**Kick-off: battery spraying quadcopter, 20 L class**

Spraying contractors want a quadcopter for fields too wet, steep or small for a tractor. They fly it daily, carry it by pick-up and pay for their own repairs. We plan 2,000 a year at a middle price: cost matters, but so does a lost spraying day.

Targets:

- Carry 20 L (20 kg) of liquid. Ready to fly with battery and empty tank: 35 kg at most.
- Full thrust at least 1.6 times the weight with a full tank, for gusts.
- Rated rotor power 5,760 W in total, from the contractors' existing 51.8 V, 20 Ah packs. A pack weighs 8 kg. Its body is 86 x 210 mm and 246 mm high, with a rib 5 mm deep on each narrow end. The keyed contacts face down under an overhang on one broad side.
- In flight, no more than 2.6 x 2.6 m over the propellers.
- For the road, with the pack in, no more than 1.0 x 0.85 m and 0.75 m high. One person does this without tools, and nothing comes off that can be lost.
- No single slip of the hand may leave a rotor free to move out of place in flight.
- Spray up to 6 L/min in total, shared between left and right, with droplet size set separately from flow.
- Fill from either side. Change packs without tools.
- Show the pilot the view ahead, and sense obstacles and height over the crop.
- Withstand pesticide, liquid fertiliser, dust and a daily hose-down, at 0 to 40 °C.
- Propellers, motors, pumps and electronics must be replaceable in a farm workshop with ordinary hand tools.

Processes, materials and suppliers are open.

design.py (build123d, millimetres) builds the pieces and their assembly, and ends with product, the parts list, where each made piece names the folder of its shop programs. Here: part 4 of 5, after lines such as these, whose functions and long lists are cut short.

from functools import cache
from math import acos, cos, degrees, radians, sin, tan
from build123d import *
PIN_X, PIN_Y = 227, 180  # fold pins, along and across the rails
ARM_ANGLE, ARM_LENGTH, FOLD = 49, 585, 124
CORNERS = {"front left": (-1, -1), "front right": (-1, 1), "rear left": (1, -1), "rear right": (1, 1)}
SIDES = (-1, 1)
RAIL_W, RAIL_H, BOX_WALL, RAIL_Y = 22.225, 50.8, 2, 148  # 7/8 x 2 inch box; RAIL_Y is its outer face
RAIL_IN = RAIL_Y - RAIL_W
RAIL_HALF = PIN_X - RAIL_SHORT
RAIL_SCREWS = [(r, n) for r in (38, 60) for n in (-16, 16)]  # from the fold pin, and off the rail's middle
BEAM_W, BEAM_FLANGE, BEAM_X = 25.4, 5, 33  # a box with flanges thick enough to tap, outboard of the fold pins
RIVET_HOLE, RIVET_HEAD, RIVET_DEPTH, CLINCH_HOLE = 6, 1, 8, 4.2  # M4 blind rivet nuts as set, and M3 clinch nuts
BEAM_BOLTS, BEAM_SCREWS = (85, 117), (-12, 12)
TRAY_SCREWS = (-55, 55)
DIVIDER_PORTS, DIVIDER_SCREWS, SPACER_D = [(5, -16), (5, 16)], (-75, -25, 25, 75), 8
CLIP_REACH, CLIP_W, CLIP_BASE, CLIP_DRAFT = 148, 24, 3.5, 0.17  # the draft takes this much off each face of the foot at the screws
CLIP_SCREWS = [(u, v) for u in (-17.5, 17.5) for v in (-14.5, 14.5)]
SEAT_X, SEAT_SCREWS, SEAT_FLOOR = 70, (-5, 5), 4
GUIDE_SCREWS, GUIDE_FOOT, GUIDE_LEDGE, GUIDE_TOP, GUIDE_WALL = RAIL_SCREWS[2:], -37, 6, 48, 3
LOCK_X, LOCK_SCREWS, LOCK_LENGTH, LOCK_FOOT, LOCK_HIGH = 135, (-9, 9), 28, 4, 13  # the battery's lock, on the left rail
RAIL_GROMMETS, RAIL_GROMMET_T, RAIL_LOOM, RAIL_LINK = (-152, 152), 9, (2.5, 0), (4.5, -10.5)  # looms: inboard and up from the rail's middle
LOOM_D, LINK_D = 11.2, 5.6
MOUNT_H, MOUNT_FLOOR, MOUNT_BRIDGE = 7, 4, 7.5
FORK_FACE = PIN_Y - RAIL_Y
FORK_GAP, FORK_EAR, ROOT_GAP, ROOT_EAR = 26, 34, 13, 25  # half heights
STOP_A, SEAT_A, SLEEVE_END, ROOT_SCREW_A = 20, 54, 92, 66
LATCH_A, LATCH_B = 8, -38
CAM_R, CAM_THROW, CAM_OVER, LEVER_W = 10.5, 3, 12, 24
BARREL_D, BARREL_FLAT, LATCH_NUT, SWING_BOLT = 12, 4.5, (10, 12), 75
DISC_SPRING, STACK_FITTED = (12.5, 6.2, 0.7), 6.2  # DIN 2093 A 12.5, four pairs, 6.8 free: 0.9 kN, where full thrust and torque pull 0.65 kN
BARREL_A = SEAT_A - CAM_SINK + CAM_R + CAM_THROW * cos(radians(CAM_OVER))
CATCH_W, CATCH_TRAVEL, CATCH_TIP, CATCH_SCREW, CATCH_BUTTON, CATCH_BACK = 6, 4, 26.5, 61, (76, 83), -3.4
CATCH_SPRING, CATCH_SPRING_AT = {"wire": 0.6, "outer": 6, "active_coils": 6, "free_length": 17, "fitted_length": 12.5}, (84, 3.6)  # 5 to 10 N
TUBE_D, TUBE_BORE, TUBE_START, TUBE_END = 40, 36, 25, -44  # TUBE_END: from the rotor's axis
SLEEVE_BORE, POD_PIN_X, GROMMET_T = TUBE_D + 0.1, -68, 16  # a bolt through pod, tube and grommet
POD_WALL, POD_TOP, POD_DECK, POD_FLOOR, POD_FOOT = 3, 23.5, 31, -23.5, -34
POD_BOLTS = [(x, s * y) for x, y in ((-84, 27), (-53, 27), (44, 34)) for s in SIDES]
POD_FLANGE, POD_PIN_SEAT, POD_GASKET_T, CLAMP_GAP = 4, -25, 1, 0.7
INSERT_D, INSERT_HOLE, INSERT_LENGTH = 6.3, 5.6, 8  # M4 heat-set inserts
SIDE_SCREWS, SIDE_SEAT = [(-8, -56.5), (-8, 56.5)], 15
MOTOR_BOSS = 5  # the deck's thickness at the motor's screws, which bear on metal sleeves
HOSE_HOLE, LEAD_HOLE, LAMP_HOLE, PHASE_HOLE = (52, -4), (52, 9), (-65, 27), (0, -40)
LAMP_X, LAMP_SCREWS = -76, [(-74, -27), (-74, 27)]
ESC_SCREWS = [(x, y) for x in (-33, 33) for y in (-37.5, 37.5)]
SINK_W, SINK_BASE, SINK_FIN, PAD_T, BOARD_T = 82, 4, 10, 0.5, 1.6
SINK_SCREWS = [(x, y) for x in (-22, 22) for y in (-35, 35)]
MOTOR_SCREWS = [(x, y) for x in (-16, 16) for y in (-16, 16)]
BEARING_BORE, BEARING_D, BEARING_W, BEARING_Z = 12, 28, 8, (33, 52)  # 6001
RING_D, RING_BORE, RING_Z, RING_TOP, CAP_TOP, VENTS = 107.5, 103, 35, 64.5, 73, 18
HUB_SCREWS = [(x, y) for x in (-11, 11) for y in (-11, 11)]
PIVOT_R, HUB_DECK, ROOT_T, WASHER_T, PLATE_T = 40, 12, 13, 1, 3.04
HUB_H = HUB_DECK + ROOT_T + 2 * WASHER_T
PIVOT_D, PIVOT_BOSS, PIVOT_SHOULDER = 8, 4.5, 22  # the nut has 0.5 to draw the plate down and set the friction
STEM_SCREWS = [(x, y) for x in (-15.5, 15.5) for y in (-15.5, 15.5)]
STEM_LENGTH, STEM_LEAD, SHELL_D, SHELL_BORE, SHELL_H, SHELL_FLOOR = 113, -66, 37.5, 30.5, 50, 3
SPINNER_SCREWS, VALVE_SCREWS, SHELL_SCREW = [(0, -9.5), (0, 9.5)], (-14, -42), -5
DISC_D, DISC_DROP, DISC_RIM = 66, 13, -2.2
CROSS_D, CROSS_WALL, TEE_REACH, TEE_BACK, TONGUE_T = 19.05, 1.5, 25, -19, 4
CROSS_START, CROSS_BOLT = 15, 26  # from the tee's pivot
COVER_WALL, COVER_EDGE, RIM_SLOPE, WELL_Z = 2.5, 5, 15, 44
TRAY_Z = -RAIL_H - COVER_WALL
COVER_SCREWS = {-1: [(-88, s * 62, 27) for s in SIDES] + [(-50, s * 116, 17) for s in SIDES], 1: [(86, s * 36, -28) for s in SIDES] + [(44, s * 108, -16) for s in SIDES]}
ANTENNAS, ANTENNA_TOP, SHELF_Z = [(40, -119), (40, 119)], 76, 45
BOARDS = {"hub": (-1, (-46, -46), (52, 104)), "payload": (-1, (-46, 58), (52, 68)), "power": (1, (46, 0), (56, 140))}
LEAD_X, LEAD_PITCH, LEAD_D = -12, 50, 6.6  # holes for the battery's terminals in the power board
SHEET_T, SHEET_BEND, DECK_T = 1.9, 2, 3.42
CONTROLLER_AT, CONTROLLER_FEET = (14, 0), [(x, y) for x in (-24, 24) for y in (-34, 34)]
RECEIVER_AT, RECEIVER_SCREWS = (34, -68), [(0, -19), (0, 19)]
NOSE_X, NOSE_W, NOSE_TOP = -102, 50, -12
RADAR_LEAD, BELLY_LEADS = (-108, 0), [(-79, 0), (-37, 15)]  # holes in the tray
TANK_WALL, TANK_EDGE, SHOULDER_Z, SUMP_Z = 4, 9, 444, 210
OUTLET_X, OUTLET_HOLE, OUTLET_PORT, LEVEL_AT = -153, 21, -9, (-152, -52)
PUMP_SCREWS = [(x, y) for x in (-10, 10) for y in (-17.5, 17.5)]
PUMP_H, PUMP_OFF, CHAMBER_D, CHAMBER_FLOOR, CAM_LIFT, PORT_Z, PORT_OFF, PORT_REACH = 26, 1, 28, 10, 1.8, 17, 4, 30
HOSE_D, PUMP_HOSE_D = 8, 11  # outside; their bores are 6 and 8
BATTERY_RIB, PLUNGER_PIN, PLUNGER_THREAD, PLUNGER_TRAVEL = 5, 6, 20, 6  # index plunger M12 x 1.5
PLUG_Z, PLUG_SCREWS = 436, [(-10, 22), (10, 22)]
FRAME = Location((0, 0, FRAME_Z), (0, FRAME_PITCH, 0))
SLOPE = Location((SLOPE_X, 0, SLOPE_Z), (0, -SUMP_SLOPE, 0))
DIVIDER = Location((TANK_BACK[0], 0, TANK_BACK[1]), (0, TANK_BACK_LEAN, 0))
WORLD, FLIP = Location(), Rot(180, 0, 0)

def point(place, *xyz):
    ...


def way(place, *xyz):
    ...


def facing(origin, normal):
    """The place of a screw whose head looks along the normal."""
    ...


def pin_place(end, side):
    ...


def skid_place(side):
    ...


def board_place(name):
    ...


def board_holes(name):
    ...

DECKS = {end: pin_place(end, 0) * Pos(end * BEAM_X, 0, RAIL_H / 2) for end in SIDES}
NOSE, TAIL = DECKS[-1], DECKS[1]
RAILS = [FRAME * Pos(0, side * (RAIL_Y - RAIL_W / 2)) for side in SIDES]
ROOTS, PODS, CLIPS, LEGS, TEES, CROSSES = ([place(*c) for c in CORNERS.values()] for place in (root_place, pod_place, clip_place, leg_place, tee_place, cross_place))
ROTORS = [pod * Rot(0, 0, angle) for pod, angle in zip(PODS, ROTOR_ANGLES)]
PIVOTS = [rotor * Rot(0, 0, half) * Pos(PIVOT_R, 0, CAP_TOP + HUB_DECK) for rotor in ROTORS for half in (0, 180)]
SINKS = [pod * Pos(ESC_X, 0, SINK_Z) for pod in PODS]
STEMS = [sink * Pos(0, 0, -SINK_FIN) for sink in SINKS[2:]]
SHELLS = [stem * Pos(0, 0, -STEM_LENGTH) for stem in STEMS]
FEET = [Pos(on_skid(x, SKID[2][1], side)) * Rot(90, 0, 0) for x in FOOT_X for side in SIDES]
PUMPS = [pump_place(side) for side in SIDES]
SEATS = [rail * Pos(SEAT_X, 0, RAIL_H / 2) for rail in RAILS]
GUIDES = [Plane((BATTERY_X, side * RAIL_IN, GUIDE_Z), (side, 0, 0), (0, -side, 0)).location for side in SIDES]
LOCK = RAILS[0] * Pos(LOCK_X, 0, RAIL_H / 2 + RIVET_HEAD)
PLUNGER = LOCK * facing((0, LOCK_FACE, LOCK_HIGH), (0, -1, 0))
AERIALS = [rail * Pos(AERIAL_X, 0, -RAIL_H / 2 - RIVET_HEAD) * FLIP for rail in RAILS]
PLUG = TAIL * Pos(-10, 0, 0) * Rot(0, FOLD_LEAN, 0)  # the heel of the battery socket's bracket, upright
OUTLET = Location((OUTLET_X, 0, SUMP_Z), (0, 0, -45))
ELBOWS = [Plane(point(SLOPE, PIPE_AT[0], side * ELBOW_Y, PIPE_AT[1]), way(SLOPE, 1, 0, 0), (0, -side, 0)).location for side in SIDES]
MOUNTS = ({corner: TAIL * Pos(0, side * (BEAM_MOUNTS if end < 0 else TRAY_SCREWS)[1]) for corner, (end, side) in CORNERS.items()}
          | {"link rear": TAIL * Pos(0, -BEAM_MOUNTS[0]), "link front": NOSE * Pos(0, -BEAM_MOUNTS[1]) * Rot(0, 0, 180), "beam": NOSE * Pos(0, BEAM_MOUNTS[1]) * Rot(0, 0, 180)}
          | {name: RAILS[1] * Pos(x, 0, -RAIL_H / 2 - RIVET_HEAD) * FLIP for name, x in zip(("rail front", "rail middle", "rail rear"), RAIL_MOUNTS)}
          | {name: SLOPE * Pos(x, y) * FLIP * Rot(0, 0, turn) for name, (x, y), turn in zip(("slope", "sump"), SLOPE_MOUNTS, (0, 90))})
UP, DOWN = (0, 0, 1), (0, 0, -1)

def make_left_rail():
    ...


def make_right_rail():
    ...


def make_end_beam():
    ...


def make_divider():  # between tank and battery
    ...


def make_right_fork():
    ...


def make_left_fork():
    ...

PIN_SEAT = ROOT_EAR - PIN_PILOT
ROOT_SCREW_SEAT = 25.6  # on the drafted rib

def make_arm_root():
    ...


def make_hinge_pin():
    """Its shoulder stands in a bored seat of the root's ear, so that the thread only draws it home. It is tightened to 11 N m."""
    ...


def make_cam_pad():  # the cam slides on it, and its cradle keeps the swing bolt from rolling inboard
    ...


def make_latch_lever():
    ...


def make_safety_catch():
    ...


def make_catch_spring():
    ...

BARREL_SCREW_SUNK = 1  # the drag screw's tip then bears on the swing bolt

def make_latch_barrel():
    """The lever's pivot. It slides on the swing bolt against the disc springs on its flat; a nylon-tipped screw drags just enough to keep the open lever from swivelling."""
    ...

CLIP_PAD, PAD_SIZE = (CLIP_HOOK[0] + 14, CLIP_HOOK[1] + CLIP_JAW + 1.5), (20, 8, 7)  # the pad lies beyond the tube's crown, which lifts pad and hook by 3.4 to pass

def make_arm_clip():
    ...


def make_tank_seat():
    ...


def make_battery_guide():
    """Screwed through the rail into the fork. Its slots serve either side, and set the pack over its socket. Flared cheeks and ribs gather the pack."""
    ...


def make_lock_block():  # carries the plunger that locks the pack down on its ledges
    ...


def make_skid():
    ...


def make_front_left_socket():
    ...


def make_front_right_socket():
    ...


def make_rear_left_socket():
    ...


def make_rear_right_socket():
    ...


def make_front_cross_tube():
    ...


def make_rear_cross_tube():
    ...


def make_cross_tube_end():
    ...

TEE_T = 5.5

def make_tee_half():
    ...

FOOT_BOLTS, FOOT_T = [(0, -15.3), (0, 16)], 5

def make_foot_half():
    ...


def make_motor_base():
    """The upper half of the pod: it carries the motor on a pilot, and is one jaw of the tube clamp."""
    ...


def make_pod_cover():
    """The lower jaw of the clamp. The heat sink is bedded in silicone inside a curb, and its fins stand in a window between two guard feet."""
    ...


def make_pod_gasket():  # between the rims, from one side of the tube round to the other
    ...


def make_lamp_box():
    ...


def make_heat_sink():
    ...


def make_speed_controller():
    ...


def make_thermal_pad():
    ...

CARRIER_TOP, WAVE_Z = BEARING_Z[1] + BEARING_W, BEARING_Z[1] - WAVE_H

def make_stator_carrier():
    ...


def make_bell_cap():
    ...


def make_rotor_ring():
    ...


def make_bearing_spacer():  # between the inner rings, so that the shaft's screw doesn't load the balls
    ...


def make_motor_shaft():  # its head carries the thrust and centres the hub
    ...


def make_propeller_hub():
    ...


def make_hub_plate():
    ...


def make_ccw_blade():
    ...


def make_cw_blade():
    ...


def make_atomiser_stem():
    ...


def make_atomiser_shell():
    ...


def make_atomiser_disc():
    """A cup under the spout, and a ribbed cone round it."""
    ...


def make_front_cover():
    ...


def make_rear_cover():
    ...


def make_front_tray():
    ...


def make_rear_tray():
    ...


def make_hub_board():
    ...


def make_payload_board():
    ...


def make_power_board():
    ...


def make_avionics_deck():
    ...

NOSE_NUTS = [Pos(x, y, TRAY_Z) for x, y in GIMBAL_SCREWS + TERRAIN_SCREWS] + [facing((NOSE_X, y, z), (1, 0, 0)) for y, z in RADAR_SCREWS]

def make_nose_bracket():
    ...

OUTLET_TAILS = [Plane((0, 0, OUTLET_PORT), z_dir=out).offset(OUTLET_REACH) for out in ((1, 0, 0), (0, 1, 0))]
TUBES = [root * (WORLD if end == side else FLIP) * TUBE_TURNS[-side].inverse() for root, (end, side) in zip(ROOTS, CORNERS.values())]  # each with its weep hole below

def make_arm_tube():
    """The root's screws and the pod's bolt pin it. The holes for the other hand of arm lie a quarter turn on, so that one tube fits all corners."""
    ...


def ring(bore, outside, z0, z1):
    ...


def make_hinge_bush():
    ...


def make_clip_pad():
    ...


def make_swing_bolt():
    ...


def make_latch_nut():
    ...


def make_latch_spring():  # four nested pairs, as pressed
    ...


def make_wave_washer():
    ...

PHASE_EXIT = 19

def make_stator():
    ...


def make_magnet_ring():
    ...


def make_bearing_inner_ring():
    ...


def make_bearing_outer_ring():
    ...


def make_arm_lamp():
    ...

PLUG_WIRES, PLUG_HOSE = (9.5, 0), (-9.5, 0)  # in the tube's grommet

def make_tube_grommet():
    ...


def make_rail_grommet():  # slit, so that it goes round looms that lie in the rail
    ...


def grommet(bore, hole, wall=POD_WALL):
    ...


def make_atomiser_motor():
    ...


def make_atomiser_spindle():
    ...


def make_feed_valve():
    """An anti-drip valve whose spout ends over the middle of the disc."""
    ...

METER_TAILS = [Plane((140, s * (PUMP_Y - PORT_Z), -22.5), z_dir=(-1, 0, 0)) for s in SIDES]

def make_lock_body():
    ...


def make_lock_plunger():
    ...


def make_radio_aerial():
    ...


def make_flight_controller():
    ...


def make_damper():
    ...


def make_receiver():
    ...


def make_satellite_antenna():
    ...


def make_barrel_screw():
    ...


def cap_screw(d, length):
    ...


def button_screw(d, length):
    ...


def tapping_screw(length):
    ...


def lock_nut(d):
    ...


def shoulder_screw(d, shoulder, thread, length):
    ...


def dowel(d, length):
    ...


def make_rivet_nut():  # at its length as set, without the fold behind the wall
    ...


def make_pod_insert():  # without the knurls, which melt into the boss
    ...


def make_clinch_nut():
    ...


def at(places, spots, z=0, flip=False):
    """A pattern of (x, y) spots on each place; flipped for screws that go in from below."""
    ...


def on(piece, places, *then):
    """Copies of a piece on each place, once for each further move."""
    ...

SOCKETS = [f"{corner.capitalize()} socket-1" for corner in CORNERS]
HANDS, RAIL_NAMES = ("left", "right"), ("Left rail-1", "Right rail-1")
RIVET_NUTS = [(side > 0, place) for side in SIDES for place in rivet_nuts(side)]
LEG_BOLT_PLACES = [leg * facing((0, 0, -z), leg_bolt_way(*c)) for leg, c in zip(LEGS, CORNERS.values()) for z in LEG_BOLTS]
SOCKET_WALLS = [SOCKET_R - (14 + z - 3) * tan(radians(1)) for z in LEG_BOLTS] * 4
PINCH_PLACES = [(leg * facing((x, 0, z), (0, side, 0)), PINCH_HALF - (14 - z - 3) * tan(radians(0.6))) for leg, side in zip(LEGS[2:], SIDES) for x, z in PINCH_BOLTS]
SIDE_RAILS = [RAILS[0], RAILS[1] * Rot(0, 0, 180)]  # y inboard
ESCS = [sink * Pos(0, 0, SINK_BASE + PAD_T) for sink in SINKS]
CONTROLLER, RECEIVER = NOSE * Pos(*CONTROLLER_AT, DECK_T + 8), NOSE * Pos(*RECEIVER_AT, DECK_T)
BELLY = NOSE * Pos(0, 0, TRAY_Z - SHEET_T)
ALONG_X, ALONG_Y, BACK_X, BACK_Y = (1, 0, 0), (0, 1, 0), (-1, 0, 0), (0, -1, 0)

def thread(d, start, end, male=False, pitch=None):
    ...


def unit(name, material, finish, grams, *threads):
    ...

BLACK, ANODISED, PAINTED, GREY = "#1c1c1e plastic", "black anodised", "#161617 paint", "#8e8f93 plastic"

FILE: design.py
MADE = {("aluminium 6063-T6", ANODISED): ["Left rail", "Right rail", "End beam", "Divider", "Heat sink"],
        ("aluminium 6061-T6", PAINTED): ["Skid", "Front cross tube", "Rear cross tube"],
        ("aluminium 6061-T6", ANODISED): ["Atomiser shell", "Hub plate", "Lock block"],
        ("aluminium 5052-H32", ANODISED): ["Avionics deck", "Nose bracket", "Socket bracket", "Pump bracket"],
        ("aluminium A380", PAINTED): ["Left fork", "Right fork", "Arm root", "Latch lever", "Stator carrier", "Bell cap", "Propeller hub", *(name[:-2] for name in SOCKETS)],
        ("mild steel S235", PAINTED): ["Rotor ring"],
        ("stainless steel 304", "stainless steel"): ["Motor shaft", "Latch barrel", "Catch spring"],
        ("alloy steel 42CrMo4", "nickel"): ["Hinge pin"],
        ("aluminium 6061-T6", "aluminium"): ["Bearing spacer"],
        ("PA6-GF30", BLACK): ["Arm clip", "Tank seat", "Battery guide", "Cross tube end", "Tee half", "Motor base", "Pod cover", "Lamp box", "Atomiser stem", "Safety catch", "Cam pad"],
        ("PBT-GF30", BLACK): ["Impeller hub"],
        ("PA6-GF30", "#2c2c2e plastic"): ["CW blade", "CCW blade"],
        ("PP-GF30", BLACK): ["Pump body", "Pump cover", "Lid collar", "Tank lid", "Lid catch"],
        ("PC-ABS", GREY): ["Front cover", "Rear cover", "Front tray", "Rear tray"],
        ("HDPE", "#f4f4f0 plastic"): ["Tank"],
        ("HDPE", BLACK): ["Sump outlet"],
        ("acetal (POM)", BLACK): ["Atomiser disc"],
        ("rubber EPDM", "black rubber"): ["Foot half"],
        ("rubber FKM", "black rubber"): ["Impeller"],
        ("foam", "black rubber"): ["Lid gasket", "Neck gasket", "Pod gasket"],  # closed-cell EPDM
        ("silicone", "grey rubber"): ["Thermal pad"],
        ("FR4", "green plastic"): ["Speed controller", "Hub board", "Payload board", "Power board"]}
STANDARD = {"ISO7380 M5x12": ["Rail screw", "Guide screw"], "ISO7380 M5x35": ["Divider screw"], "ISO4762 M5x60": ["Beam bolt"], "ISO7380 M6x12": ["Shaft screw"],
            "ISO7380 M4x8": ["Tray screw", "Deck screw", "Bracket screw", "Root screw", "Mount screw", "Antenna screw", "Socket screw", "Pump bracket screw"],
            "ISO7380 M4x10": ["Tank screw", "Nose screw"], "ISO7380 M4x12": ["Clip screw", "Seat screw"], "ISO7380 M4x14": ["Rail mount screw", "Lock screw"],
            "ISO7380 M3x8": ["Radar screw", "Sensor screw"], "CLINCH M3": ["Clinch nut"], "ISO7040 M6": ["Blade nut"], "ISO4762 M5x55": ["Tube bolt"], "ISO7040 M5": ["Tube nut"],
            "ISO4762 M4x14": ["Motor screw"], "ISO7089 M4": ["Pod washer"], "ISO7380 M4x20": ["Pinch bolt"], "ISO7380 M4x40": ["Hub screw"],
            "ISO4762 M4x12": ["Pod bolt"], "ISO7380 M4x16": ["Tee bolt"], "ISO7380 M4x35": ["Cross bolt"], "ISO4762 M4x40": ["Leg bolt"],
            "ISO10511 M4": ["Leg nut", "Pinch nut", "Cross nut", "Tee nut", "Disc nut"], "ISO10511 M3": ["Foot nut"], "ISO4762 M3x16": ["Foot bolt"], "ISO4762 M3x10": ["Stem screw"],
            "ISO7380 M3x6": ["Sink screw", "Controller screw", "Atomiser screw", "Valve screw", "Avionics screw", "Shell screw"], "ISO4762 M3x35": ["Pump screw"],
            "TAPPING 2.9x9.5": ["Lamp screw", "Board screw"], "TAPPING 2.9x13": ["Cover screw"], "TAPPING 2.9x25": ["Side screw"],
            "ISO2338 6x20": ["Latch pin"], "BEARING 6001": ["Bearing inner ring", "Bearing outer ring"], "ORING 30x1.5": ["Pump seal"]}
MOTOR = "frameless outrunner motor 9620, 36 slots, 42 poles, 80 rpm/V, 54 V 1440 W"
SPINNER = "sealed brushless motor 28 x 34 with driver, 54 V 120 W, 16000 rpm"
PUMP_MOTOR = "sealed brushless motor 47 x 42 with driver, pilot 16, 54 V 100 W, 4500 rpm"
CAMERA = "FPV camera with two headlamps on a servo gimbal, 12 V 8 W"
LOCK_UNIT = "index plunger M12x1.5, pin 6, travel 6, with rest position"
DRAIN = "drain plug M20 x 1.5 with sealing lip and 50 mesh thimble strainer"
BOUGHT = {
    "Collar screw": {"bought": "TAPPING 2.9x9.5", "material": "stainless steel", "finish": "stainless steel"},
    "Catch screw": {"bought": "TAPPING 2.9x9.5", "material": "stainless steel", "finish": "stainless steel"},
    "Catch washer": unit("large washer ISO7093 M3, 9 x 0.8, A2", "stainless steel", "blackened steel", 0.35),
    "Barrel screw": unit("set screw M4 x 8 with nylon tip and locking patch, A2", "stainless steel", "stainless steel", 0.6, thread(4, (0, 0, 0), (0, 0, -7.5), True)),
    "Latch spring": unit("pre-stacked disc springs DIN 2093 A 12.5 x 6.2 x 0.7, four nested pairs, 6.8 free, stainless", "stainless steel", "stainless steel", 4.1),
    "Wave washer": unit("wave spring washer for bearing 6001, 27.6 x 23 x 0.3, 40 N", "spring steel", "bright steel", 0.43) | {"flexible": True},
    "Pod insert": unit(f"knurled heat-set insert M4 x {INSERT_LENGTH}, {INSERT_D} outside, for a {INSERT_HOLE} hole", "brass", "brass", 1, thread(4, (0, 0, 0), (0, 0, -INSERT_LENGTH))),
    "Motor sleeve": unit("plain spacer for M4, 8 x 4.3 x 5", "aluminium", "aluminium", 0.5),
    "Lock body": unit(LOCK_UNIT, "zinc steel", "blackened steel", 16, thread(12, (0, 0, -1), (0, 0, -PLUNGER_THREAD), True)),
    "Lock plunger": unit(LOCK_UNIT, "steel pin, blackened, with a pa6 knob", BLACK, 16),
    "Radio aerial": unit("stud-mount dipole aerial 2.4 GHz, 100 long, with coax lead", "TPU", BLACK, 9, thread(4, (0, 0, 0), (0, 0, -9), True)),
    "Rivet nut": unit("blind rivet nut M4, flat head, steel, as set", "steel", "blackened steel", 1.4, thread(4, (0, 0, -3.5), (0, 0, -RIVET_DEPTH))),
    "Motor washer": unit("large or penny washer ISO7093 M4, 12 x 1, zinc steel", "mild steel", "zinc steel", 0.8),
    "Lid pin": unit("grooved pin ISO 8740 3 x 26, A2", "stainless steel", "stainless steel", 1.4),
    "Lid vent": unit("push-in duckbill vent for a 6 mm hole", "rubber FKM", "black rubber", 0.3),
    "Hose clamp": unit("ear clamp 12.3, band 5 x 0.5, stainless", "stainless steel", "blackened steel", 1),
    "Hose end": unit("soft PU hose 11 x 8", "TPU", "black rubber", 0.4),
    "Clip pad": unit("self-adhesive rubber pad 20 x 8 x 7", "rubber", "black rubber", 1.2),
    "Latch nut": unit("round socket nut M6, 10 x 12, with locking patch, A2", "stainless steel", "blackened steel", 5, thread(6, (0, 0, 0), (0, 0, 8))),
    "Arm tube": unit("roll-wrapped carbon fibre tube 40 x 36, cut and drilled", "carbon fibre", "#2a2a2b plastic", 192),
    "Hinge bush": unit("flanged plain bush 14 x 16 x 8, flange 22, plastic", "filled pa6 with solid lubricant", "dark grey plastic", 0.8),
    "Blade bolt": unit("low-head shoulder screw 8 x 22, M6 x 8, 12.9", "steel", "nickel", 12, thread(6, (0, 0, 0), (0, 0, -8), True)),
    "Blade washer": unit("PTFE friction washer 8.2 x 26 x 1", "PTFE", "dark grey plastic", 1),
    "Shaft washer": unit("washer 6.4 x 16 x 1.6, A2", "stainless steel", "stainless steel", 2),
    "Swing bolt": unit("swing bolt DIN 444 LB M6 x 75, 8.8", "steel", "blackened steel", 19, thread(6, (12, 0, 0), (SWING_BOLT, 0, 0), True)),
    "Stator": unit(MOTOR, "electrical steel and copper", "copper", 590),
    "Magnet ring": unit(MOTOR, "NdFeB", "nickel", 125),
    "Arm lamp": unit("LED navigation lamp 12 V 1 W, potted", "PC", "#e8e8e8 plastic", 16),
    "Tube grommet": unit("slit two-hole cable grommet for a 36 mm bore", "rubber", "black rubber", 15),
    "Rail spacer": unit("spacer 8 x 5.3 x 7/8 inch", "aluminium", "aluminium", 1.7),
    "Rail grommet": unit("slit two-hole cable insert 18 x 47", "rubber", "black rubber", 7.5),
    "Hose grommet": unit("push-in rubber bush 8 in 10", "rubber", "black rubber", 0.2),
    "Lead grommet": unit("push-in rubber bush 4 in 7", "rubber", "black rubber", 0.2),
    "Lamp grommet": unit("push-in rubber bush 2.5 in 7", "rubber", "black rubber", 0.2),
    "Tray grommet": unit("push-in rubber bush 8 in 12", "rubber", "black rubber", 0.3),
    "Hose blank": unit("rubber blanking plug for a 10 mm hole", "rubber", "black rubber", 0.5),
    "Lead blank": unit("rubber blanking plug for a 7 mm hole", "rubber", "black rubber", 0.25),
    "Grommet blank": unit("rubber blanking plug for an 8 mm hole", "rubber", "black rubber", 0.35),
    "Tie mount": unit("screw-on cable tie mount 18 x 10, M4", "PA66", BLACK, 1),
    "Atomiser motor": unit(SPINNER, "steel", "black paint", 128, *(thread(3, (x, y, 0), (x, y, 6)) for x, y in SPINNER_SCREWS)),
    "Atomiser spindle": unit(SPINNER, "stainless steel", "stainless steel", 7, thread(4, (0, 0, -18), (0, 0, -24), True)),
    "Feed valve": unit("anti-drip valve with spout, 8 mm hose", "PP", BLACK, 18),
    "Pump motor": unit(PUMP_MOTOR, "steel", "black paint", 288, *(thread(3, (x, y, 0), (x, y, -7)) for x, y in PUMP_SCREWS)),
    "Pump shaft": unit(PUMP_MOTOR, "stainless steel", "stainless steel", 12),
    "Lip seal": unit("FKM lip seal for spray liquids, 6/16/5", "rubber FKM", "black rubber", 2),
    "Strainer": unit(DRAIN, "stainless steel", "stainless steel", 5),
    "Drain plug": unit(DRAIN, "PP", BLACK, 3, thread(20, (0, 0, 0), (0, 0, -6), True, 1.5)),
    "Level sensor": unit("float level switch, fitted from outside with an expanding FKM seal and nut, 16 mm hole, 5 V", "PP", BLACK, 14),
    "Flow meter": unit("twin-channel flow meter 0.3 to 10 L/min, 5 V", "PP", BLACK, 210),
    "Feed pipe": unit("rigid nylon tube 8 x 6", "PA12", "#eeeae0 plastic", 3),
    "Check valve": unit("push-in elbow check valve, 8 mm", "PBT", BLACK, 16),
    "Tank insert": unit("spin-weld tank boss, 22 flange, with a blind stainless M4 insert", "HDPE", "#f4f4f0 plastic", 3, thread(4, (0, 0, 0), (0, 0, -7.5))),

    "Battery": unit("keyed two-pole plug-in lithium battery 14S 51.8 V 20 Ah with protection board on CAN, thermistor, fuse and power switch", "aluminium", "#a4a4a3 paint", 8000),
    "Battery socket": unit("anti-spark blade socket 60 V 250 A, 400 A for 10 s, with data contacts and leads", "PBT", BLACK, 130, *(thread(4, (0, y, z), (-8, y, z)) for y, z in PLUG_SCREWS)),
    "Flight controller": unit("flight controller with IMU, compass and RTK receiver, 12 V 5 W", "aluminium", "dark grey paint", 110),
    "Damper": unit("rubber mount 8 x 8, M3 stud and M3 hole", "rubber", "black rubber", 2, thread(3, (0, 0, 0), (0, 0, -DECK_T), True), thread(3, (0, 0, 8), (0, 0, 3))),
    "Receiver": unit("radio and video link 2.4 GHz, 12 V 3 W", "aluminium", "black paint", 30),
    "Satellite antenna": unit("helical GNSS antenna 18 x 68", "ABS", BLACK, 22, thread(4, (0, 0, 0), (0, 0, 8))),
    "Obstacle radar": unit("obstacle radar 79 GHz, 12 V 2.5 W", "PBT", BLACK, 55),
    "Terrain radar": unit("terrain radar 24 GHz, 12 V 1.5 W", "PBT", BLACK, 45),
    "Gimbal": unit(CAMERA, "PA6", BLACK, 60),
    "Camera": unit(CAMERA, "aluminium", "black paint", 110)}


# ================================================================ Wiring and hoses
# VBAT        battery (its own switch, fuse and cut-off stop all drives), 44 to 59 V, 151 A: socket leads > M8 terminals on the power board
#   rotors    4 x 34 A in loaded hover on a flat pack, 70 A for seconds: XT90 > arm loom > speed controller, which limits current and heat > motor leads
#   VSPIN     2 x 2.7 A, 5 A fuse on the rear speed controllers > atomiser lead; the driver is in the motor
#   VFLIGHT   0.2 A, 1 A fuse on the power board > avionics link > hub board
#   VAUX      4.2 A, 6.3 A slow fuse on the power board > avionics link > hub board > payload link > payload board
#   VPUMP     2 x 1.9 A, 3 A fuses on the payload board > tank loom; the drivers are in the motors
# +12V        converter on each speed controller, 0.2 A: gate drivers, the 3.3 V converter, and the lamp behind a fuse
# +12V        converter on the hub board, from VFLIGHT, 0.7 A: only flight controller and receiver (antennas and aerials by coax)
# +12V_RADAR  converter on the hub board, 0.35 A: both radars, each behind a fuse
# +12V_VIDEO  converter on the hub board, 0.7 A: camera with its servo and lamps
# +5V         converter on the payload board, 0.1 A: flow meter and level switch by the tank loom; the switch stops the pumps before they run dry
# Each rotor has its own throttle wire. One CAN bus at 250 kbit/s, which bears the arms' stubs, joins flight controller, battery, radars, camera,
# payload board and speed controllers. The rotors have no brakes or encoders.
VOLTS, ARM_AMPS, PHASE_AMPS, SPIN_AMPS = 54, 34, 50, 2.7
THROTTLES = [f"THROTTLE_{k + 1}" for k in range(len(CORNERS))]
PINS = {"power": ["GND", "VBAT"], "motor": ["PHASE_A", "PHASE_B", "PHASE_C"], "bus": ["CAN_H", "CAN_L"], "lamp": ["VLAMP", "GND"], "atomiser": ["VSPIN", "GND", "SPEED"],
        "link": ["VBAT", "GND", "CAN_H", "CAN_L"], "avionics": ["VBAT", "GND", "CAN_H", "CAN_L", "VFLIGHT", *THROTTLES, "GND"],
        "flight controller": ["+12V", "GND", "CAN_H", "CAN_L", "UPLINK", "DOWNLINK", *THROTTLES],
        "obstacle radar": ["VOBSTACLE", "GND", "CAN_H", "CAN_L"], "terrain radar": ["VTERRAIN", "GND", "CAN_H", "CAN_L"],
        "receiver": ["+12V", "GND", "UPLINK", "DOWNLINK", "GND", "VIDEO", "GND"], "camera": ["+12V_VIDEO", "GND", "CAN_H", "CAN_L", "VIDEO"],
        "tank": ["VPUMP_L", "SPEED_L", "FLOW_L", "FLOW_R", "SPEED_R", "VPUMP_R", "GND", "+5V", "GND", "GND", "LEVEL", "GND"]}


def colour(net):
    return {"GND": "black", "CAN_H": "yellow", "CAN_L": "green", "VIDEO": "blue", "PHASE_A": "blue", "PHASE_B": "yellow"}.get(net.split(">")[0], "red" if net[0] in "V+" else "white")


def straight(pins, a, b, size, amps):
    """Pin to pin; the current is that of the supply pair or of the phases."""
    return [[net, f"{a}.{k}", f"{b}.{k}", f"{size} {colour(net)}", amps if k < 3 or pins == "motor" else 0.05] for k, net in enumerate(PINS[pins], 1)]


def socket(board, ref, lot=0):
    return {"board": f"{board}-{lot + 1}", "ref": ref}


def terminal(copy, by, place, spot, out, row=None, **more):
    return {"on": copy, "by": by, "at": point(place, *spot), "out": way(place, *out), **more} | ({"row": way(place, *row)} if row else {})


def tied(mount, d):
    """A tie round a bundle of that diameter and the bridge of a mount."""
    place = MOUNTS[mount]
    return {"tie": f"Tie mount-{list(MOUNTS).index(mount) + 1}", "at": point(place, MOUNT_BRIDGE, 0, MOUNT_H + d / 2), "along": way(place, *ALONG_X)}


def led(place, *spots, side=1):
    return [point(place, x, side * y, z) for x, y, z in spots]


def in_grommet(k, hole):
    return {"by": f"Tube grommet-{k + 1}", "at": point(PODS[k], POD_PIN_X, *hole), "along": way(PODS[k], *ALONG_X)}


def rail_spot(side, x, hole):
    return point(RAILS[side > 0], x, -side * hole[0], hole[1])


def in_rail(side, hole):
    return {name: {"by": f"Rail grommet-{side + 2 + k}", "at": rail_spot(side, x, hole), "along": way(FRAME, *ALONG_X)} for k, (name, x) in enumerate(zip(("rail front", "rail rear"), RAIL_GROMMETS))}


def through_rail(side, hole):
    """From the rear beam's top into the fork's channel, and forward inside the rail, clear of its rivet nuts."""
    return [*led(TAIL, (-29, 120, hole[1] - 14), side=side), rail_spot(side, RAIL_HALF, hole), "rail rear", RAIL_GROMMETS[1] - RAIL_GROMMETS[0] + 1, "rail front"]


def laid_in_rail(harness, side):
    """It is drawn through the bare rail, and the slit grommets go in round it. Its ends are threaded through the forks as these go on, and connected later."""
    later = {"after": harness["after"]}
    return harness | {"after": f"Rail grommet-{side + 3}", "ends": {name: end | later for name, end in harness["ends"].items()},
                      "holds": {name: hold if name.startswith("rail") else hold | later for name, hold in harness["holds"].items()}}


def arm_harnesses(k, corner):
    (end, side), pod, name, n = CORNERS[corner], PODS[k], corner.capitalize(), k + 1
    to_beam = 76 if end < 0 else 48
    low = -6 * (end > 0)  # the rear looms pass the hinge under the hose
    inboard = ([135, *through_rail(side, RAIL_LOOM), 645, rail_spot(side, 15 - RAIL_HALF, RAIL_LOOM)] if end < 0
               else [695, *led(TAIL, (-25, 70, -10), (-25, 110, -32), side=side)])
    outboard = led(pin_place(end, side), (3 * end, -FORK_FACE, low), side=side) + led(ROOTS[k], (TUBE_START, -4, low * end * side), (SLEEVE_END, 0, low * end * side))
    loom = {"name": f"{name} arm loom", "after": f"Latch pin-{n}",
            "ends": {"plug": socket("Power board", f"J{k + 2}") | {"keyed": "any socket serves"}, "bus": socket("Power board", f"J{k + 6}") | {"keyed": "by reach and label"},
                     "lugs": socket("Speed controller", "J1", k) | {"by": "ring M4", "out": way(pod, *BACK_X)}, "node": socket("Speed controller", "J3", k)},
            "holds": {"beam": tied(corner, LOOM_D), "tube": in_grommet(k, PLUG_WIRES)} | (in_rail(side, RAIL_LOOM) if end < 0 else {}),
            "runs": [["plug", to_beam, "beam"], ["bus", to_beam + 28, "beam"], {"via": ["beam", *inboard, *outboard, "tube"], "cover": "braid"},
                     ["tube", 32, "lugs"], ["tube", 115, *led(pod, (0, 12, 10)), "node"]],
            "wires": straight("power", "plug", "lugs", "AWG10 silicone", ARM_AMPS + SPIN_AMPS * (end > 0)),
            "cables": [cable("4x0.14 screened twisted-pair cable", 3.4, "bus", "node", [*PINS["bus"], f"{THROTTLES[k]}>THROTTLE", "GND>SIGNAL_GND"], (1, 2, 3, 4), 0.05)]}
    motor = {"name": f"{name} motor leads", "after": f"Latch pin-{n}",
             "ends": {"lugs": socket("Speed controller", "J2", k) | {"by": "ring M4", "out": way(pod, 1, 1, 0)},
                      "coils": terminal(f"Stator-{n}", "lead", pod, (12, PHASE_HOLE[1], PHASE_EXIT), ALONG_X, ALONG_Y, pitch=5.4)},
             "runs": [["lugs", 84, *led(pod, (31, -18, 0)), "coils"]], "wires": straight("motor", "lugs", "coils", "AWG10 silicone", PHASE_AMPS)}
    lamp = {"name": f"{name} lamp lead", "after": f"Latch pin-{n}",
            "ends": {"plug": socket("Speed controller", "J4", k) | {"fitted_in_place": True},
                     "lamp": terminal(f"Arm lamp-{n}", "lead", pod, (LAMP_X - 8, 10, POD_TOP + 14), ALONG_X, ALONG_Y, pitch=1.5)},
            "runs": [["plug", 106, *led(pod, (-53, 37.5, 7), (*LAMP_HOLE, POD_TOP)), "lamp"]], "wires": straight("lamp", "plug", "lamp", "AWG26 silicone", 0.1)}
    return [laid_in_rail(loom, side) if end < 0 else loom, motor, lamp]


def hose(name, after, shade, d, a, b, run, **holds):
    return {"name": name, "after": after, "ends": {"a": a, "b": b}, "holds": holds, "runs": [["a", *run, "b"]], "cables": [{"kind": f"{shade} PU hose", "d": d, "from": "a", "to": "b"}]}


def cable(kind, d, a, b, nets, pins, amps):
    """Cores from those pins of a to pin 1 onward of b."""
    return {"kind": kind, "d": d, "from": a, "to": b, "cores": [[nets[pin - 1], str(pin), str(k), colour(nets[pin - 1]), amps if k < 3 else 0.05] for k, pin in enumerate(pins, 1)]}


def spray_harnesses(k, hand):
    side, pod, pump, stem, shell, name, n = SIDES[k], PODS[k + 2], PUMPS[k], STEMS[k], SHELLS[k], hand.capitalize(), k + 1
    inlet, outlet = (terminal(f"Pump body-{n}", "fitting", pump, (s * PORT_REACH, PORT_OFF, PORT_Z), (s, 0, 0)) for s in (-side, side))
    sump = terminal("Sump outlet-1", "fitting", OUTLET * OUTLET_TAILS[k].location, (0, 0, 0), UP)
    meter = terminal("Flow meter-1", "fitting", SLOPE * METER_TAILS[k].location, (0, 0, 0), UP)
    past_hinge = led(pin_place(1, side), (-68, 9 - FORK_FACE, -3), (-28, 10 - FORK_FACE, 9), side=side)
    past_hinge += led(ROOTS[k + 2], *((a, 0, z * side) for a, z in ((0, 8), (TUBE_START, 8), (SLEEVE_END, 12), (ARM_LENGTH / 2, 12))))

    def in_foot(kind, hole):
        return {"by": f"{kind} grommet-{n}", "at": point(pod, *hole, POD_FOOT + POD_WALL / 2), "along": way(pod, *DOWN)}
    lead = {"name": f"{name} atomiser lead", "after": f"Shell screw-{2 * n}",
            "ends": {"plug": socket("Speed controller", "J5", k + 2) | {"fitted_in_place": True}, "motor": terminal(f"Atomiser motor-{n}", "lead", shell, (0, 0, SHELL_FLOOR - SHELL_H + 34), UP)},
            "holds": {"foot": in_foot("Lead", LEAD_HOLE)},
            "runs": [["plug", 90, *led(pod, (43, 12, 14)), "foot", 150, *led(stem, (40, 5, -34), (9, 0, STEM_LEAD)), "motor"]],
            "cables": [cable("3x0.5 cable", 4, "plug", "motor", PINS["atomiser"], (1, 2, 3), SPIN_AMPS)]}
    return [lead, hose(f"{name} suction hose", f"Pump screw-{4 * n}", "black", PUMP_HOSE_D, sump, inlet, [60]),
            hose(f"{name} pressure hose", f"Pump screw-{4 * n}", "black", PUMP_HOSE_D, outlet, meter, [71]),
            hose(f"{name} arm hose", f"Latch pin-{k + 3}", "white", HOSE_D, terminal(f"Check valve-{n}", "fitting", ELBOWS[k], (22, 0, 0), ALONG_X),
                 terminal(f"Feed valve-{n}", "fitting", shell, (SHELL_D / 2 + 11, 0, 12), UP), [675, *past_hinge, "tube", 155, *led(pod, (14, -7, 11)), "foot", 106],
                 tube=in_grommet(k + 2, PLUG_HOSE), foot=in_foot("Hose", HOSE_HOLE))]


def nose_harnesses():
    def unit_lead(name, ref, pins, amps, length, far, *spots):
        return {"name": f"{name} lead", "after": "Deck screw-1", "ends": {"hub": socket("Hub board", ref), "unit": far}, "runs": [{"via": ["hub", length, *led(NOSE, *spots), "unit"], "cover": "twisted"}],
                "wires": straight(pins, "hub", "unit", "AWG26 silicone", amps)}
    camera, terrain = ((*hole, 0) for hole in BELLY_LEADS)
    found = [unit_lead("Flight controller", "J3", "flight controller", 0.45, 75, terminal("Flight controller-1", "JST GH 10", CONTROLLER, (-27, -14, 10), BACK_X, ALONG_Y)),
             unit_lead("Receiver", "J4", "receiver", 0.25, 100, terminal("Receiver-1", "JST GH 7", RECEIVER, (-13, 0, 8), BACK_X, ALONG_Y), (-22, -68, 8)),
             unit_lead("Obstacle radar", "J5", "obstacle radar", 0.2, 80, terminal("Obstacle radar-1", "lead", NOSE, (*RADAR_LEAD, NOSE_TOP), UP, ALONG_Y, pitch=1.5)),
             unit_lead("Terrain radar", "J6", "terrain radar", 0.15, 55, terminal("Terrain radar-1", "lead", BELLY, terrain, UP, ALONG_Y, pitch=1.5)),
             unit_lead("Camera", "J7", "camera", 0.7, 60, terminal("Gimbal-1", "lead", BELLY, camera, UP, ALONG_Y, pitch=1.5))]
    for n, (side, (x, y)) in enumerate(zip(SIDES, ANTENNAS), 1):
        found.append({"name": f"Antenna lead {n}", "after": "Deck screw-1", "runs": [["a", 85, "b"]], "cables": [{"kind": "RG178 coax", "d": 1.8, "from": "a", "to": "b"}],
                      "ends": {"a": terminal("Flight controller-1", "SMA", CONTROLLER, (-8, side * 28, 11), (0, side, 0)),
                               "b": terminal(f"Satellite antenna-{n}", "lead", NOSE, (x, y - side * 5, 24), (0, -side, 0))}})
        found.append({"name": f"Aerial lead {n}", "after": "Deck screw-1", "cables": [{"kind": "RG178 coax", "d": 1.8, "from": "a", "to": "b"}],
                      "ends": {"a": terminal("Receiver-1", "U.FL", RECEIVER, (8, side * 8, 13), UP, exit=way(NOSE, 0, side, 0)),
                               "b": terminal(f"Radio aerial-{n}", "lead", AERIALS[n - 1], (-5, 0, 3), BACK_X)},
                      "holds": {"beam": {"by": "tape", "on": "End beam-1", "at": point(NOSE, BEAM_W / 2 + 0.9, (-108, 70)[n - 1], -30), "along": way(NOSE, *DOWN)}}
                      | ({"deck": {"by": "tape", "on": "Avionics deck-1", "at": point(NOSE, 46, 56, DECK_T + 0.9), "along": way(NOSE, *ALONG_Y)}} if side > 0 else {}),
                      "runs": [["a", *((126, point(NOSE, 47, 0, DECK_T + 2), "deck", 88, point(NOSE, 52, 82, -4)) if side > 0 else (75,)), "beam", 150, *led(NOSE, (50, side * 122, -72)), "b"]]})
    return found


def body_harnesses():
    battery = [{"name": f"Battery {pole} lead", "after": "Socket screw-1", "runs": [["socket", 72, "lug"]], "wires": [[net, "socket.1", "lug.1", f"AWG2 silicone {colour(net)}", 151]],
                "ends": {"socket": terminal("Battery socket-1", "lead", PLUG, (0, side * LEAD_PITCH / 2, 24), ALONG_X),
                         "lug": socket("Power board", ref) | {"by": "ring M8", "out": way(TAIL, *UP), "row": way(TAIL, *ALONG_X)}}}
               for pole, net, ref, side in zip(("minus", "plus"), PINS["power"], ("J1", "J12"), SIDES)]
    data = {"name": "Battery data lead", "after": "Socket screw-1", "runs": [{"via": ["socket", 95, "plug"], "cover": "twisted"}], "wires": straight("bus", "socket", "plug", "AWG26 silicone", 0.05),
            "ends": {"socket": terminal("Battery socket-1", "lead", PLUG, (0, 0, 38), ALONG_X, ALONG_Y, pitch=1.5), "plug": socket("Power board", "J11")}}
    avionics = {"name": "Avionics link", "after": "Socket screw-1", "ends": {"rear": socket("Power board", "J10"), "front": socket("Hub board", "J1") | {"fitted_in_place": True}},
                "holds": {"aft": tied("link rear", LINK_D), "fore": tied("link front", LINK_D)} | in_rail(-1, RAIL_LINK),
                "runs": [{"via": ["rear", 100, "aft", 160, *through_rail(-1, RAIL_LINK), 150, *led(NOSE, (55, -134, -22), (32, -120, -18)), "fore", 70, "front"], "cover": "twisted"}],
                "wires": straight("avionics", "rear", "front", "AWG20 silicone", 4.2)[:2] + straight("avionics", "rear", "front", "AWG24 silicone", 0.2)[2:]}
    avionics["wires"][0][0] = "VAUX>VBAT"
    payload = {"name": "Payload link", "after": "Socket screw-1", "ends": {"hub": socket("Hub board", "J2"), "payload": socket("Payload board", "J1")},
               "runs": [{"via": ["hub", 75, "payload"], "cover": "twisted"}], "wires": straight("link", "hub", "payload", "AWG20 silicone", 3.8)}
    pumps = {hand: terminal(f"Pump motor-{k + 1}", "lead", PUMPS[k], (side * 22, 0, -22), (side, 0, 0)) for k, (hand, side) in enumerate(zip(HANDS, SIDES))}
    tank = {"name": "Tank loom", "after": "Tank screw-1",
            "ends": pumps | {"plug": socket("Payload board", "J2"), "meter": terminal("Flow meter-1", "lead", SLOPE, (150, -20, -10), BACK_X),
                             "level": terminal("Level sensor-1", "lead", Pos(*LEVEL_AT, SUMP_Z), (10.5, 0, -3), ALONG_X)},
            "holds": {name: tied(name, 9.4) for name in ("beam", "rail front", "rail middle", "rail rear", "slope", "sump")},
            "runs": [{"via": ["plug", 72, "beam", 230, *led(NOSE, (28, 106, -4), (44, 112, -58), (80, 124, -92)), point(AERIALS[1], 0, 11, 14), "rail front", 84, "rail middle", 97, "rail rear",
                              175, *led(SLOPE, (245, 124, 25), (205, 96, -23)), "slope"], "cover": "braid"},
                     ["slope", 120, "sump", 110, "left"], ["slope", 105, "right"], ["sump", 62, "meter"], ["sump", 155, *led(SLOPE, (45, -30, -7), (0, -50, -4)), "level"]],
            "cables": [cable("3x0.34 cable", 4, "plug", "left", PINS["tank"], (1, 7, 2), 1.9), cable("3x0.34 cable", 4, "plug", "right", PINS["tank"], (6, 12, 5), 1.9),
                       cable("4x0.14 cable", 3.6, "plug", "meter", PINS["tank"], (8, 9, 3, 4), 0.05), cable("2x0.14 cable", 3, "plug", "level", PINS["tank"], (11, 10), 0.01)]}
    return [*battery, data, laid_in_rail(avionics, -1), payload, tank]


def harnesses():
    found = body_harnesses() + nose_harnesses()
    for k, corner in enumerate(CORNERS):
        found += arm_harnesses(k, corner)
    for k, hand in enumerate(HANDS):
        found += spray_harnesses(k, hand)
    return found


if __name__ == "__main__":
    both_ways, lamp = (WORLD, FLIP), Pos(LAMP_X, 0, POD_TOP)
    bearings, barrel = [Pos(0, 0, z) for z in BEARING_Z], Pos(BARREL_A, LATCH_B)
    spinner, pump_motor = Pos(0, 0, SHELL_FLOOR - SHELL_H), Pos(0, 0, -SHEET_T)
    ports = [DIVIDER * facing((x, side * RAIL_Y, z), (0, side, 0)) for side in SIDES for x, z in DIVIDER_PORTS]
    assembly = Compound(children=[
        RAILS[0] * make_left_rail(),  # Left rail-1
        RAILS[1] * make_right_rail(),  # Right rail-1
        *on(make_rivet_nut(), [place for _, place in RIVET_NUTS]),  # Rivet nut
        *on(make_rail_grommet(), [rail * Pos(-side * x, 0) for rail, side in zip(SIDE_RAILS, SIDES) for x in RAIL_GROMMETS]),  # Rail grommet
        *on(make_end_beam(), DECKS.values(), Pos(0, 0, -RAIL_H / 2)),  # End beam
        DIVIDER * make_divider(),  # Divider-1
        *on(make_left_fork(), [pin_place(-1, -1) * Rot(0, 180, 0), pin_place(1, -1)]),  # Left fork
        *on(make_right_fork(), [pin_place(-1, 1) * Rot(0, 180, 0), pin_place(1, 1)]),  # Right fork
        *on(button_screw(5, 12), [FRAME * facing((e * (PIN_X - r), s * RAIL_Y, n), (0, s, 0)) for e, s in CORNERS.values() for r, n in RAIL_SCREWS]),  # Rail screw
        *on(cap_screw(5, 60), at(DECKS.values(), [(0, side * y) for side in SIDES for y in BEAM_BOLTS])),  # Beam bolt
        *on(ring(5.3, SPACER_D, -RAIL_W, 0), ports),  # Rail spacer
        *on(button_screw(5, 35), ports),  # Divider screw
        *on(make_arm_clip(), CLIPS),  # Arm clip
        *on(button_screw(4, 12), CLIPS, *(facing((u, CLIP_BASE - CLIP_DRAFT, v), ALONG_Y) for u, v in CLIP_SCREWS)),  # Clip screw
        *on(make_clip_pad(), CLIPS, Pos(0, *CLIP_PAD)),  # Clip pad
        *on(make_tank_seat(), SEATS),  # Tank seat
        *on(button_screw(4, 12), at(SEATS, [(x, 0) for x in SEAT_SCREWS], SEAT_FLOOR)),  # Seat screw
        *on(make_battery_guide(), GUIDES),  # Battery guide
        *on(button_screw(5, 12), [FRAME * facing((PIN_X - r, s * (RAIL_IN - GUIDE_WALL), n), (0, -s, 0)) for s in SIDES for r, n in GUIDE_SCREWS]),  # Guide screw
        LOCK * make_lock_block(),  # Lock block-1
        *on(button_screw(4, 14), at([LOCK], [(x, 0) for x in LOCK_SCREWS], LOCK_FOOT)),  # Lock screw
        PLUNGER * make_lock_body(),  # Lock body-1
        PLUNGER * make_lock_plunger(),  # Lock plunger-1
        *on(make_radio_aerial(), AERIALS),  # Radio aerial
        *on(make_skid(), [skid_place(side) for side in SIDES]),  # Skid
        LEGS[0] * make_front_left_socket(),  # Front left socket-1
        LEGS[1] * make_front_right_socket(),  # Front right socket-1
        LEGS[2] * make_rear_left_socket(),  # Rear left socket-1
        LEGS[3] * make_rear_right_socket(),  # Rear right socket-1
        *on(cap_screw(4, 40), [place * Pos(0, 0, r) for place, r in zip(LEG_BOLT_PLACES, SOCKET_WALLS)]),  # Leg bolt
        *on(lock_nut(4), [place * FLIP * Pos(0, 0, r) for place, r in zip(LEG_BOLT_PLACES, SOCKET_WALLS)]),  # Leg nut
        *on(button_screw(4, 20), [place * Pos(0, 0, half) for place, half in PINCH_PLACES]),  # Pinch bolt
        *on(lock_nut(4), [place * FLIP * Pos(0, 0, half) for place, half in PINCH_PLACES]),  # Pinch nut
        Pos(0, -CROSSES[1].position.Y) * CROSSES[1] * Rot(0, 0, 90) * make_front_cross_tube(),  # Front cross tube-1
        Pos(0, -CROSSES[3].position.Y) * CROSSES[3] * Rot(0, 0, 90) * make_rear_cross_tube(),  # Rear cross tube-1
        *on(make_cross_tube_end(), CROSSES),  # Cross tube end
        *on(button_screw(4, 35), CROSSES, Pos(CROSS_BOLT, 0, 12.7)),  # Cross bolt
        *on(lock_nut(4), CROSSES, FLIP * Pos(CROSS_BOLT, 0, 12.7)),  # Cross nut
        *on(make_tee_half(), TEES, *both_ways),  # Tee half
        *on(button_screw(4, 16), at(TEES, [(TEE_REACH, 0), (TEE_BACK, 0)], TEE_T)),  # Tee bolt
        *on(lock_nut(4), at(TEES, [(TEE_REACH, 0), (TEE_BACK, 0)], -TEE_T, True)),  # Tee nut
        *on(make_foot_half(), FEET, WORLD, Rot(0, 180, 0)),  # Foot half
        *on(cap_screw(3, 16), at(FEET, FOOT_BOLTS, FOOT_T)),  # Foot bolt
        *on(lock_nut(3), at(FEET, FOOT_BOLTS, -FOOT_T, True)),  # Foot nut
        *on(make_arm_root(), ROOTS),  # Arm root
        *on(make_hinge_bush(), ROOTS, *(turn * Pos(0, 0, -FORK_GAP) for turn in both_ways)),  # Hinge bush
        *on(make_hinge_pin(), ROOTS, *(turn * Pos(0, 0, PIN_SEAT) for turn in both_ways)),  # Hinge pin
        *on(make_cam_pad(), ROOTS),  # Cam pad
        *on(button_screw(4, 8), ROOTS, *(turn * Pos(ROOT_SCREW_A, 0, ROOT_SCREW_SEAT) for turn in both_ways)),  # Root screw
        *on(make_swing_bolt(), ROOTS, Pos(LATCH_A, LATCH_B)),  # Swing bolt
        *on(dowel(6, 20), ROOTS, Pos(LATCH_A, LATCH_B, -10)),  # Latch pin
        *on(make_latch_barrel(), ROOTS, barrel),  # Latch barrel
        *on(make_barrel_screw(), ROOTS, barrel * Pos(0, 0, LEVER_W / 2 - BARREL_SCREW_SUNK)),  # Barrel screw
        *on(make_latch_spring(), ROOTS, barrel * facing((BARREL_FLAT, 0, 0), ALONG_X)),  # Latch spring
        *on(make_latch_nut(), ROOTS, barrel * facing((BARREL_FLAT + STACK_FITTED, 0, 0), ALONG_X)),  # Latch nut
        *on(make_latch_lever(), ROOTS, barrel),  # Latch lever
        *on(make_safety_catch(), ROOTS, barrel),  # Safety catch
        *on(make_catch_spring(), ROOTS, barrel * facing(CATCH_SPRING_AT, ALONG_X)),  # Catch spring
        *on(ring(3.2, 9, 0, 0.8), ROOTS, barrel * facing((CATCH_SCREW, CATCH_BACK), BACK_Y)),  # Catch washer
        *on(tapping_screw(9.5), ROOTS, barrel * facing((CATCH_SCREW, CATCH_BACK - 0.8), BACK_Y)),  # Catch screw
        *on(make_arm_tube(), TUBES),  # Arm tube
        *on(make_tube_grommet(), PODS, Pos(POD_PIN_X, 0)),  # Tube grommet
        *on(grommet(0, HOSE_D + 0.2), PODS[:2], facing((POD_PIN_X + GROMMET_T / 2, *PLUG_HOSE), BACK_X)),  # Grommet blank
        *on(make_motor_base(), PODS),  # Motor base
        *on(make_pod_cover(), PODS),  # Pod cover
        *on(make_pod_gasket(), PODS, Pos(0, 0, -CLAMP_GAP)),  # Pod gasket
        *on(make_pod_insert(), at(PODS, POD_BOLTS, 0, True)),  # Pod insert
        *on(ring(4.3, 9, 0, 0.8), at(PODS, POD_BOLTS, -POD_FLANGE, True)),  # Pod washer
        *on(cap_screw(4, 12), at(PODS, POD_BOLTS, -POD_FLANGE - 0.8, True)),  # Pod bolt
        *on(cap_screw(5, 55), PODS, Pos(POD_PIN_X, 0, POD_PIN_SEAT) * FLIP),  # Tube bolt
        *on(lock_nut(5), PODS, Pos(POD_PIN_X, 0, POD_TOP)),  # Tube nut
        *on(tapping_screw(25), at(PODS, SIDE_SCREWS, SIDE_SEAT)),  # Side screw
        *on(grommet(2.5, 7), at(PODS, [LAMP_HOLE], POD_TOP - POD_WALL)),  # Lamp grommet
        *on(make_lamp_box(), PODS, lamp),  # Lamp box
        *on(make_arm_lamp(), PODS, lamp),  # Arm lamp
        *on(tapping_screw(9.5), at(PODS, LAMP_SCREWS, POD_TOP - POD_WALL, True)),  # Lamp screw
        *on(make_heat_sink(), SINKS),  # Heat sink
        *on(button_screw(3, 6), at(SINKS, SINK_SCREWS, -POD_WALL, True)),  # Sink screw
        *on(make_thermal_pad(), SINKS, Pos(0, 0, SINK_BASE)),  # Thermal pad
        *on(make_speed_controller(), ESCS),  # Speed controller
        *on(button_screw(3, 6), at(ESCS, ESC_SCREWS, BOARD_T)),  # Controller screw
        *on(make_stator_carrier(), PODS),  # Stator carrier
        *on(ring(4.3, 8, -MOTOR_BOSS, 0), at(PODS, MOTOR_SCREWS, POD_DECK)),  # Motor sleeve
        *on(ring(4.3, 12, 0, 1), at(PODS, MOTOR_SCREWS, POD_DECK - MOTOR_BOSS, True)),  # Motor washer
        *on(cap_screw(4, 14), at(PODS, MOTOR_SCREWS, POD_DECK - MOTOR_BOSS - 1, True)),  # Motor screw
        *on(make_stator(), PODS),  # Stator
        *on(make_bearing_outer_ring(), PODS, *bearings),  # Bearing outer ring
        *on(make_bearing_inner_ring(), PODS, *bearings),  # Bearing inner ring
        *on(make_wave_washer(), PODS, Pos(0, 0, WAVE_Z)),  # Wave washer
        *on(make_bearing_spacer(), ROTORS, bearings[0] * Pos(0, 0, BEARING_W)),  # Bearing spacer
        *on(make_motor_shaft(), ROTORS),  # Motor shaft
        *on(ring(6.4, 16, -1.6, 0), ROTORS, bearings[0]),  # Shaft washer
        *on(button_screw(6, 12), ROTORS, bearings[0] * FLIP * Pos(0, 0, 1.6)),  # Shaft screw
        *on(make_bell_cap(), ROTORS),  # Bell cap
        *on(make_rotor_ring(), ROTORS),  # Rotor ring
        *on(make_magnet_ring(), ROTORS),  # Magnet ring
        *on(make_propeller_hub(), ROTORS, Pos(0, 0, CAP_TOP)),  # Propeller hub
        *on(make_hub_plate(), ROTORS, Pos(0, 0, CAP_TOP + HUB_H)),  # Hub plate
        *on(button_screw(4, 40), at(ROTORS, HUB_SCREWS, CAP_TOP + HUB_H + PLATE_T)),  # Hub screw
        *on(make_cw_blade(), PIVOTS[:2] + PIVOTS[6:], Pos(0, 0, WASHER_T + ROOT_T / 2)),  # CW blade
        *on(make_ccw_blade(), PIVOTS[2:6], Pos(0, 0, WASHER_T + ROOT_T / 2)),  # CCW blade
        *on(ring(8.2, 26, 0, WASHER_T), PIVOTS, WORLD, Pos(0, 0, WASHER_T + ROOT_T)),  # Blade washer
        *on(shoulder_screw(PIVOT_D, PIVOT_SHOULDER, 6, 8), PIVOTS, Pos(0, 0, HUB_H + PLATE_T - HUB_DECK - PIVOT_SHOULDER)),  # Blade bolt
        *on(lock_nut(6), PIVOTS, FLIP * Pos(0, 0, PIVOT_BOSS)),  # Blade nut
        *on(grommet(HOSE_D, 10), at(PODS[2:], [HOSE_HOLE], POD_FOOT)),  # Hose grommet
        *on(grommet(4, 7), at(PODS[2:], [LEAD_HOLE], POD_FOOT)),  # Lead grommet
        *on(grommet(0, 10), at(PODS[:2], [HOSE_HOLE], POD_FOOT)),  # Hose blank
        *on(grommet(0, 7), at(PODS[:2], [LEAD_HOLE], POD_FOOT)),  # Lead blank
        *on(make_atomiser_stem(), STEMS),  # Atomiser stem
        *on(cap_screw(3, 10), at(STEMS, STEM_SCREWS, -4, True)),  # Stem screw
        *on(make_atomiser_shell(), SHELLS),  # Atomiser shell
        *on(button_screw(3, 6), SHELLS, *(facing((0, side * SHELL_D / 2, SHELL_SCREW), (0, side, 0)) for side in SIDES)),  # Shell screw
        *on(make_atomiser_motor(), SHELLS, spinner),  # Atomiser motor
        *on(make_atomiser_spindle(), SHELLS, spinner),  # Atomiser spindle
        *on(button_screw(3, 6), at(SHELLS, SPINNER_SCREWS, -SHELL_H, True)),  # Atomiser screw
        *on(make_atomiser_disc(), SHELLS, Pos(0, 0, -SHELL_H - DISC_DROP)),  # Atomiser disc

        *on(lock_nut(4), SHELLS, FLIP * Pos(0, 0, SHELL_H + DISC_DROP - DISC_RIM)),  # Disc nut
        *on(make_feed_valve(), SHELLS),  # Feed valve
        *on(button_screw(3, 6), SHELLS, *(facing((SHELL_D / 2 + 3, 0, z), ALONG_X) for z in VALVE_SCREWS)),  # Valve screw
        NOSE * make_front_cover(),  # Front cover-1
        TAIL * make_rear_cover(),  # Rear cover-1
        NOSE * make_front_tray(),  # Front tray-1
        TAIL * make_rear_tray(),  # Rear tray-1
        *on(grommet(8, 12, COVER_WALL - 1), at([NOSE], [RADAR_LEAD], NOSE_TOP + 3 + COVER_WALL, True) + at([NOSE], BELLY_LEADS, -RAIL_H, True)),  # Tray grommet
        *on(tapping_screw(13), [DECKS[end] * Pos(x, y, z - COVER_WALL) * FLIP for end in SIDES for x, y, z in COVER_SCREWS[end]]),  # Cover screw
        *on(button_screw(4, 8), at(DECKS.values(), [(0, y) for y in TRAY_SCREWS], TRAY_Z, True)),  # Tray screw
        board_place("hub") * make_hub_board(),  # Hub board-1
        board_place("payload") * make_payload_board(),  # Payload board-1
        board_place("power") * make_power_board(),  # Power board-1
        *on(tapping_screw(9.5), [place for name in BOARDS for place in at([board_place(name)], board_holes(name), BOARD_T)]),  # Board screw
        NOSE * make_avionics_deck(),  # Avionics deck-1
        *on(button_screw(4, 8), at([NOSE], [(0, y) for y in TRAY_SCREWS], DECK_T)),  # Deck screw
        CONTROLLER * make_flight_controller(),  # Flight controller-1
        *on(make_damper(), at([CONTROLLER], CONTROLLER_FEET, -8)),  # Damper
        RECEIVER * make_receiver(),  # Receiver-1
        *on(button_screw(3, 6), at([CONTROLLER], CONTROLLER_FEET, 2) + at([RECEIVER], RECEIVER_SCREWS, 2)),  # Avionics screw
        *on(make_satellite_antenna(), at([NOSE], ANTENNAS, DECK_T)),  # Satellite antenna
        *on(button_screw(4, 8), at([NOSE], ANTENNAS, 0, True)),  # Antenna screw
        NOSE * make_nose_bracket(),  # Nose bracket-1
        *on(make_clinch_nut(), [NOSE], *NOSE_NUTS),  # Clinch nut
        *on(button_screw(4, 10), at([BELLY], [(0, y) for y in BEAM_SCREWS], 0, True)),  # Nose screw
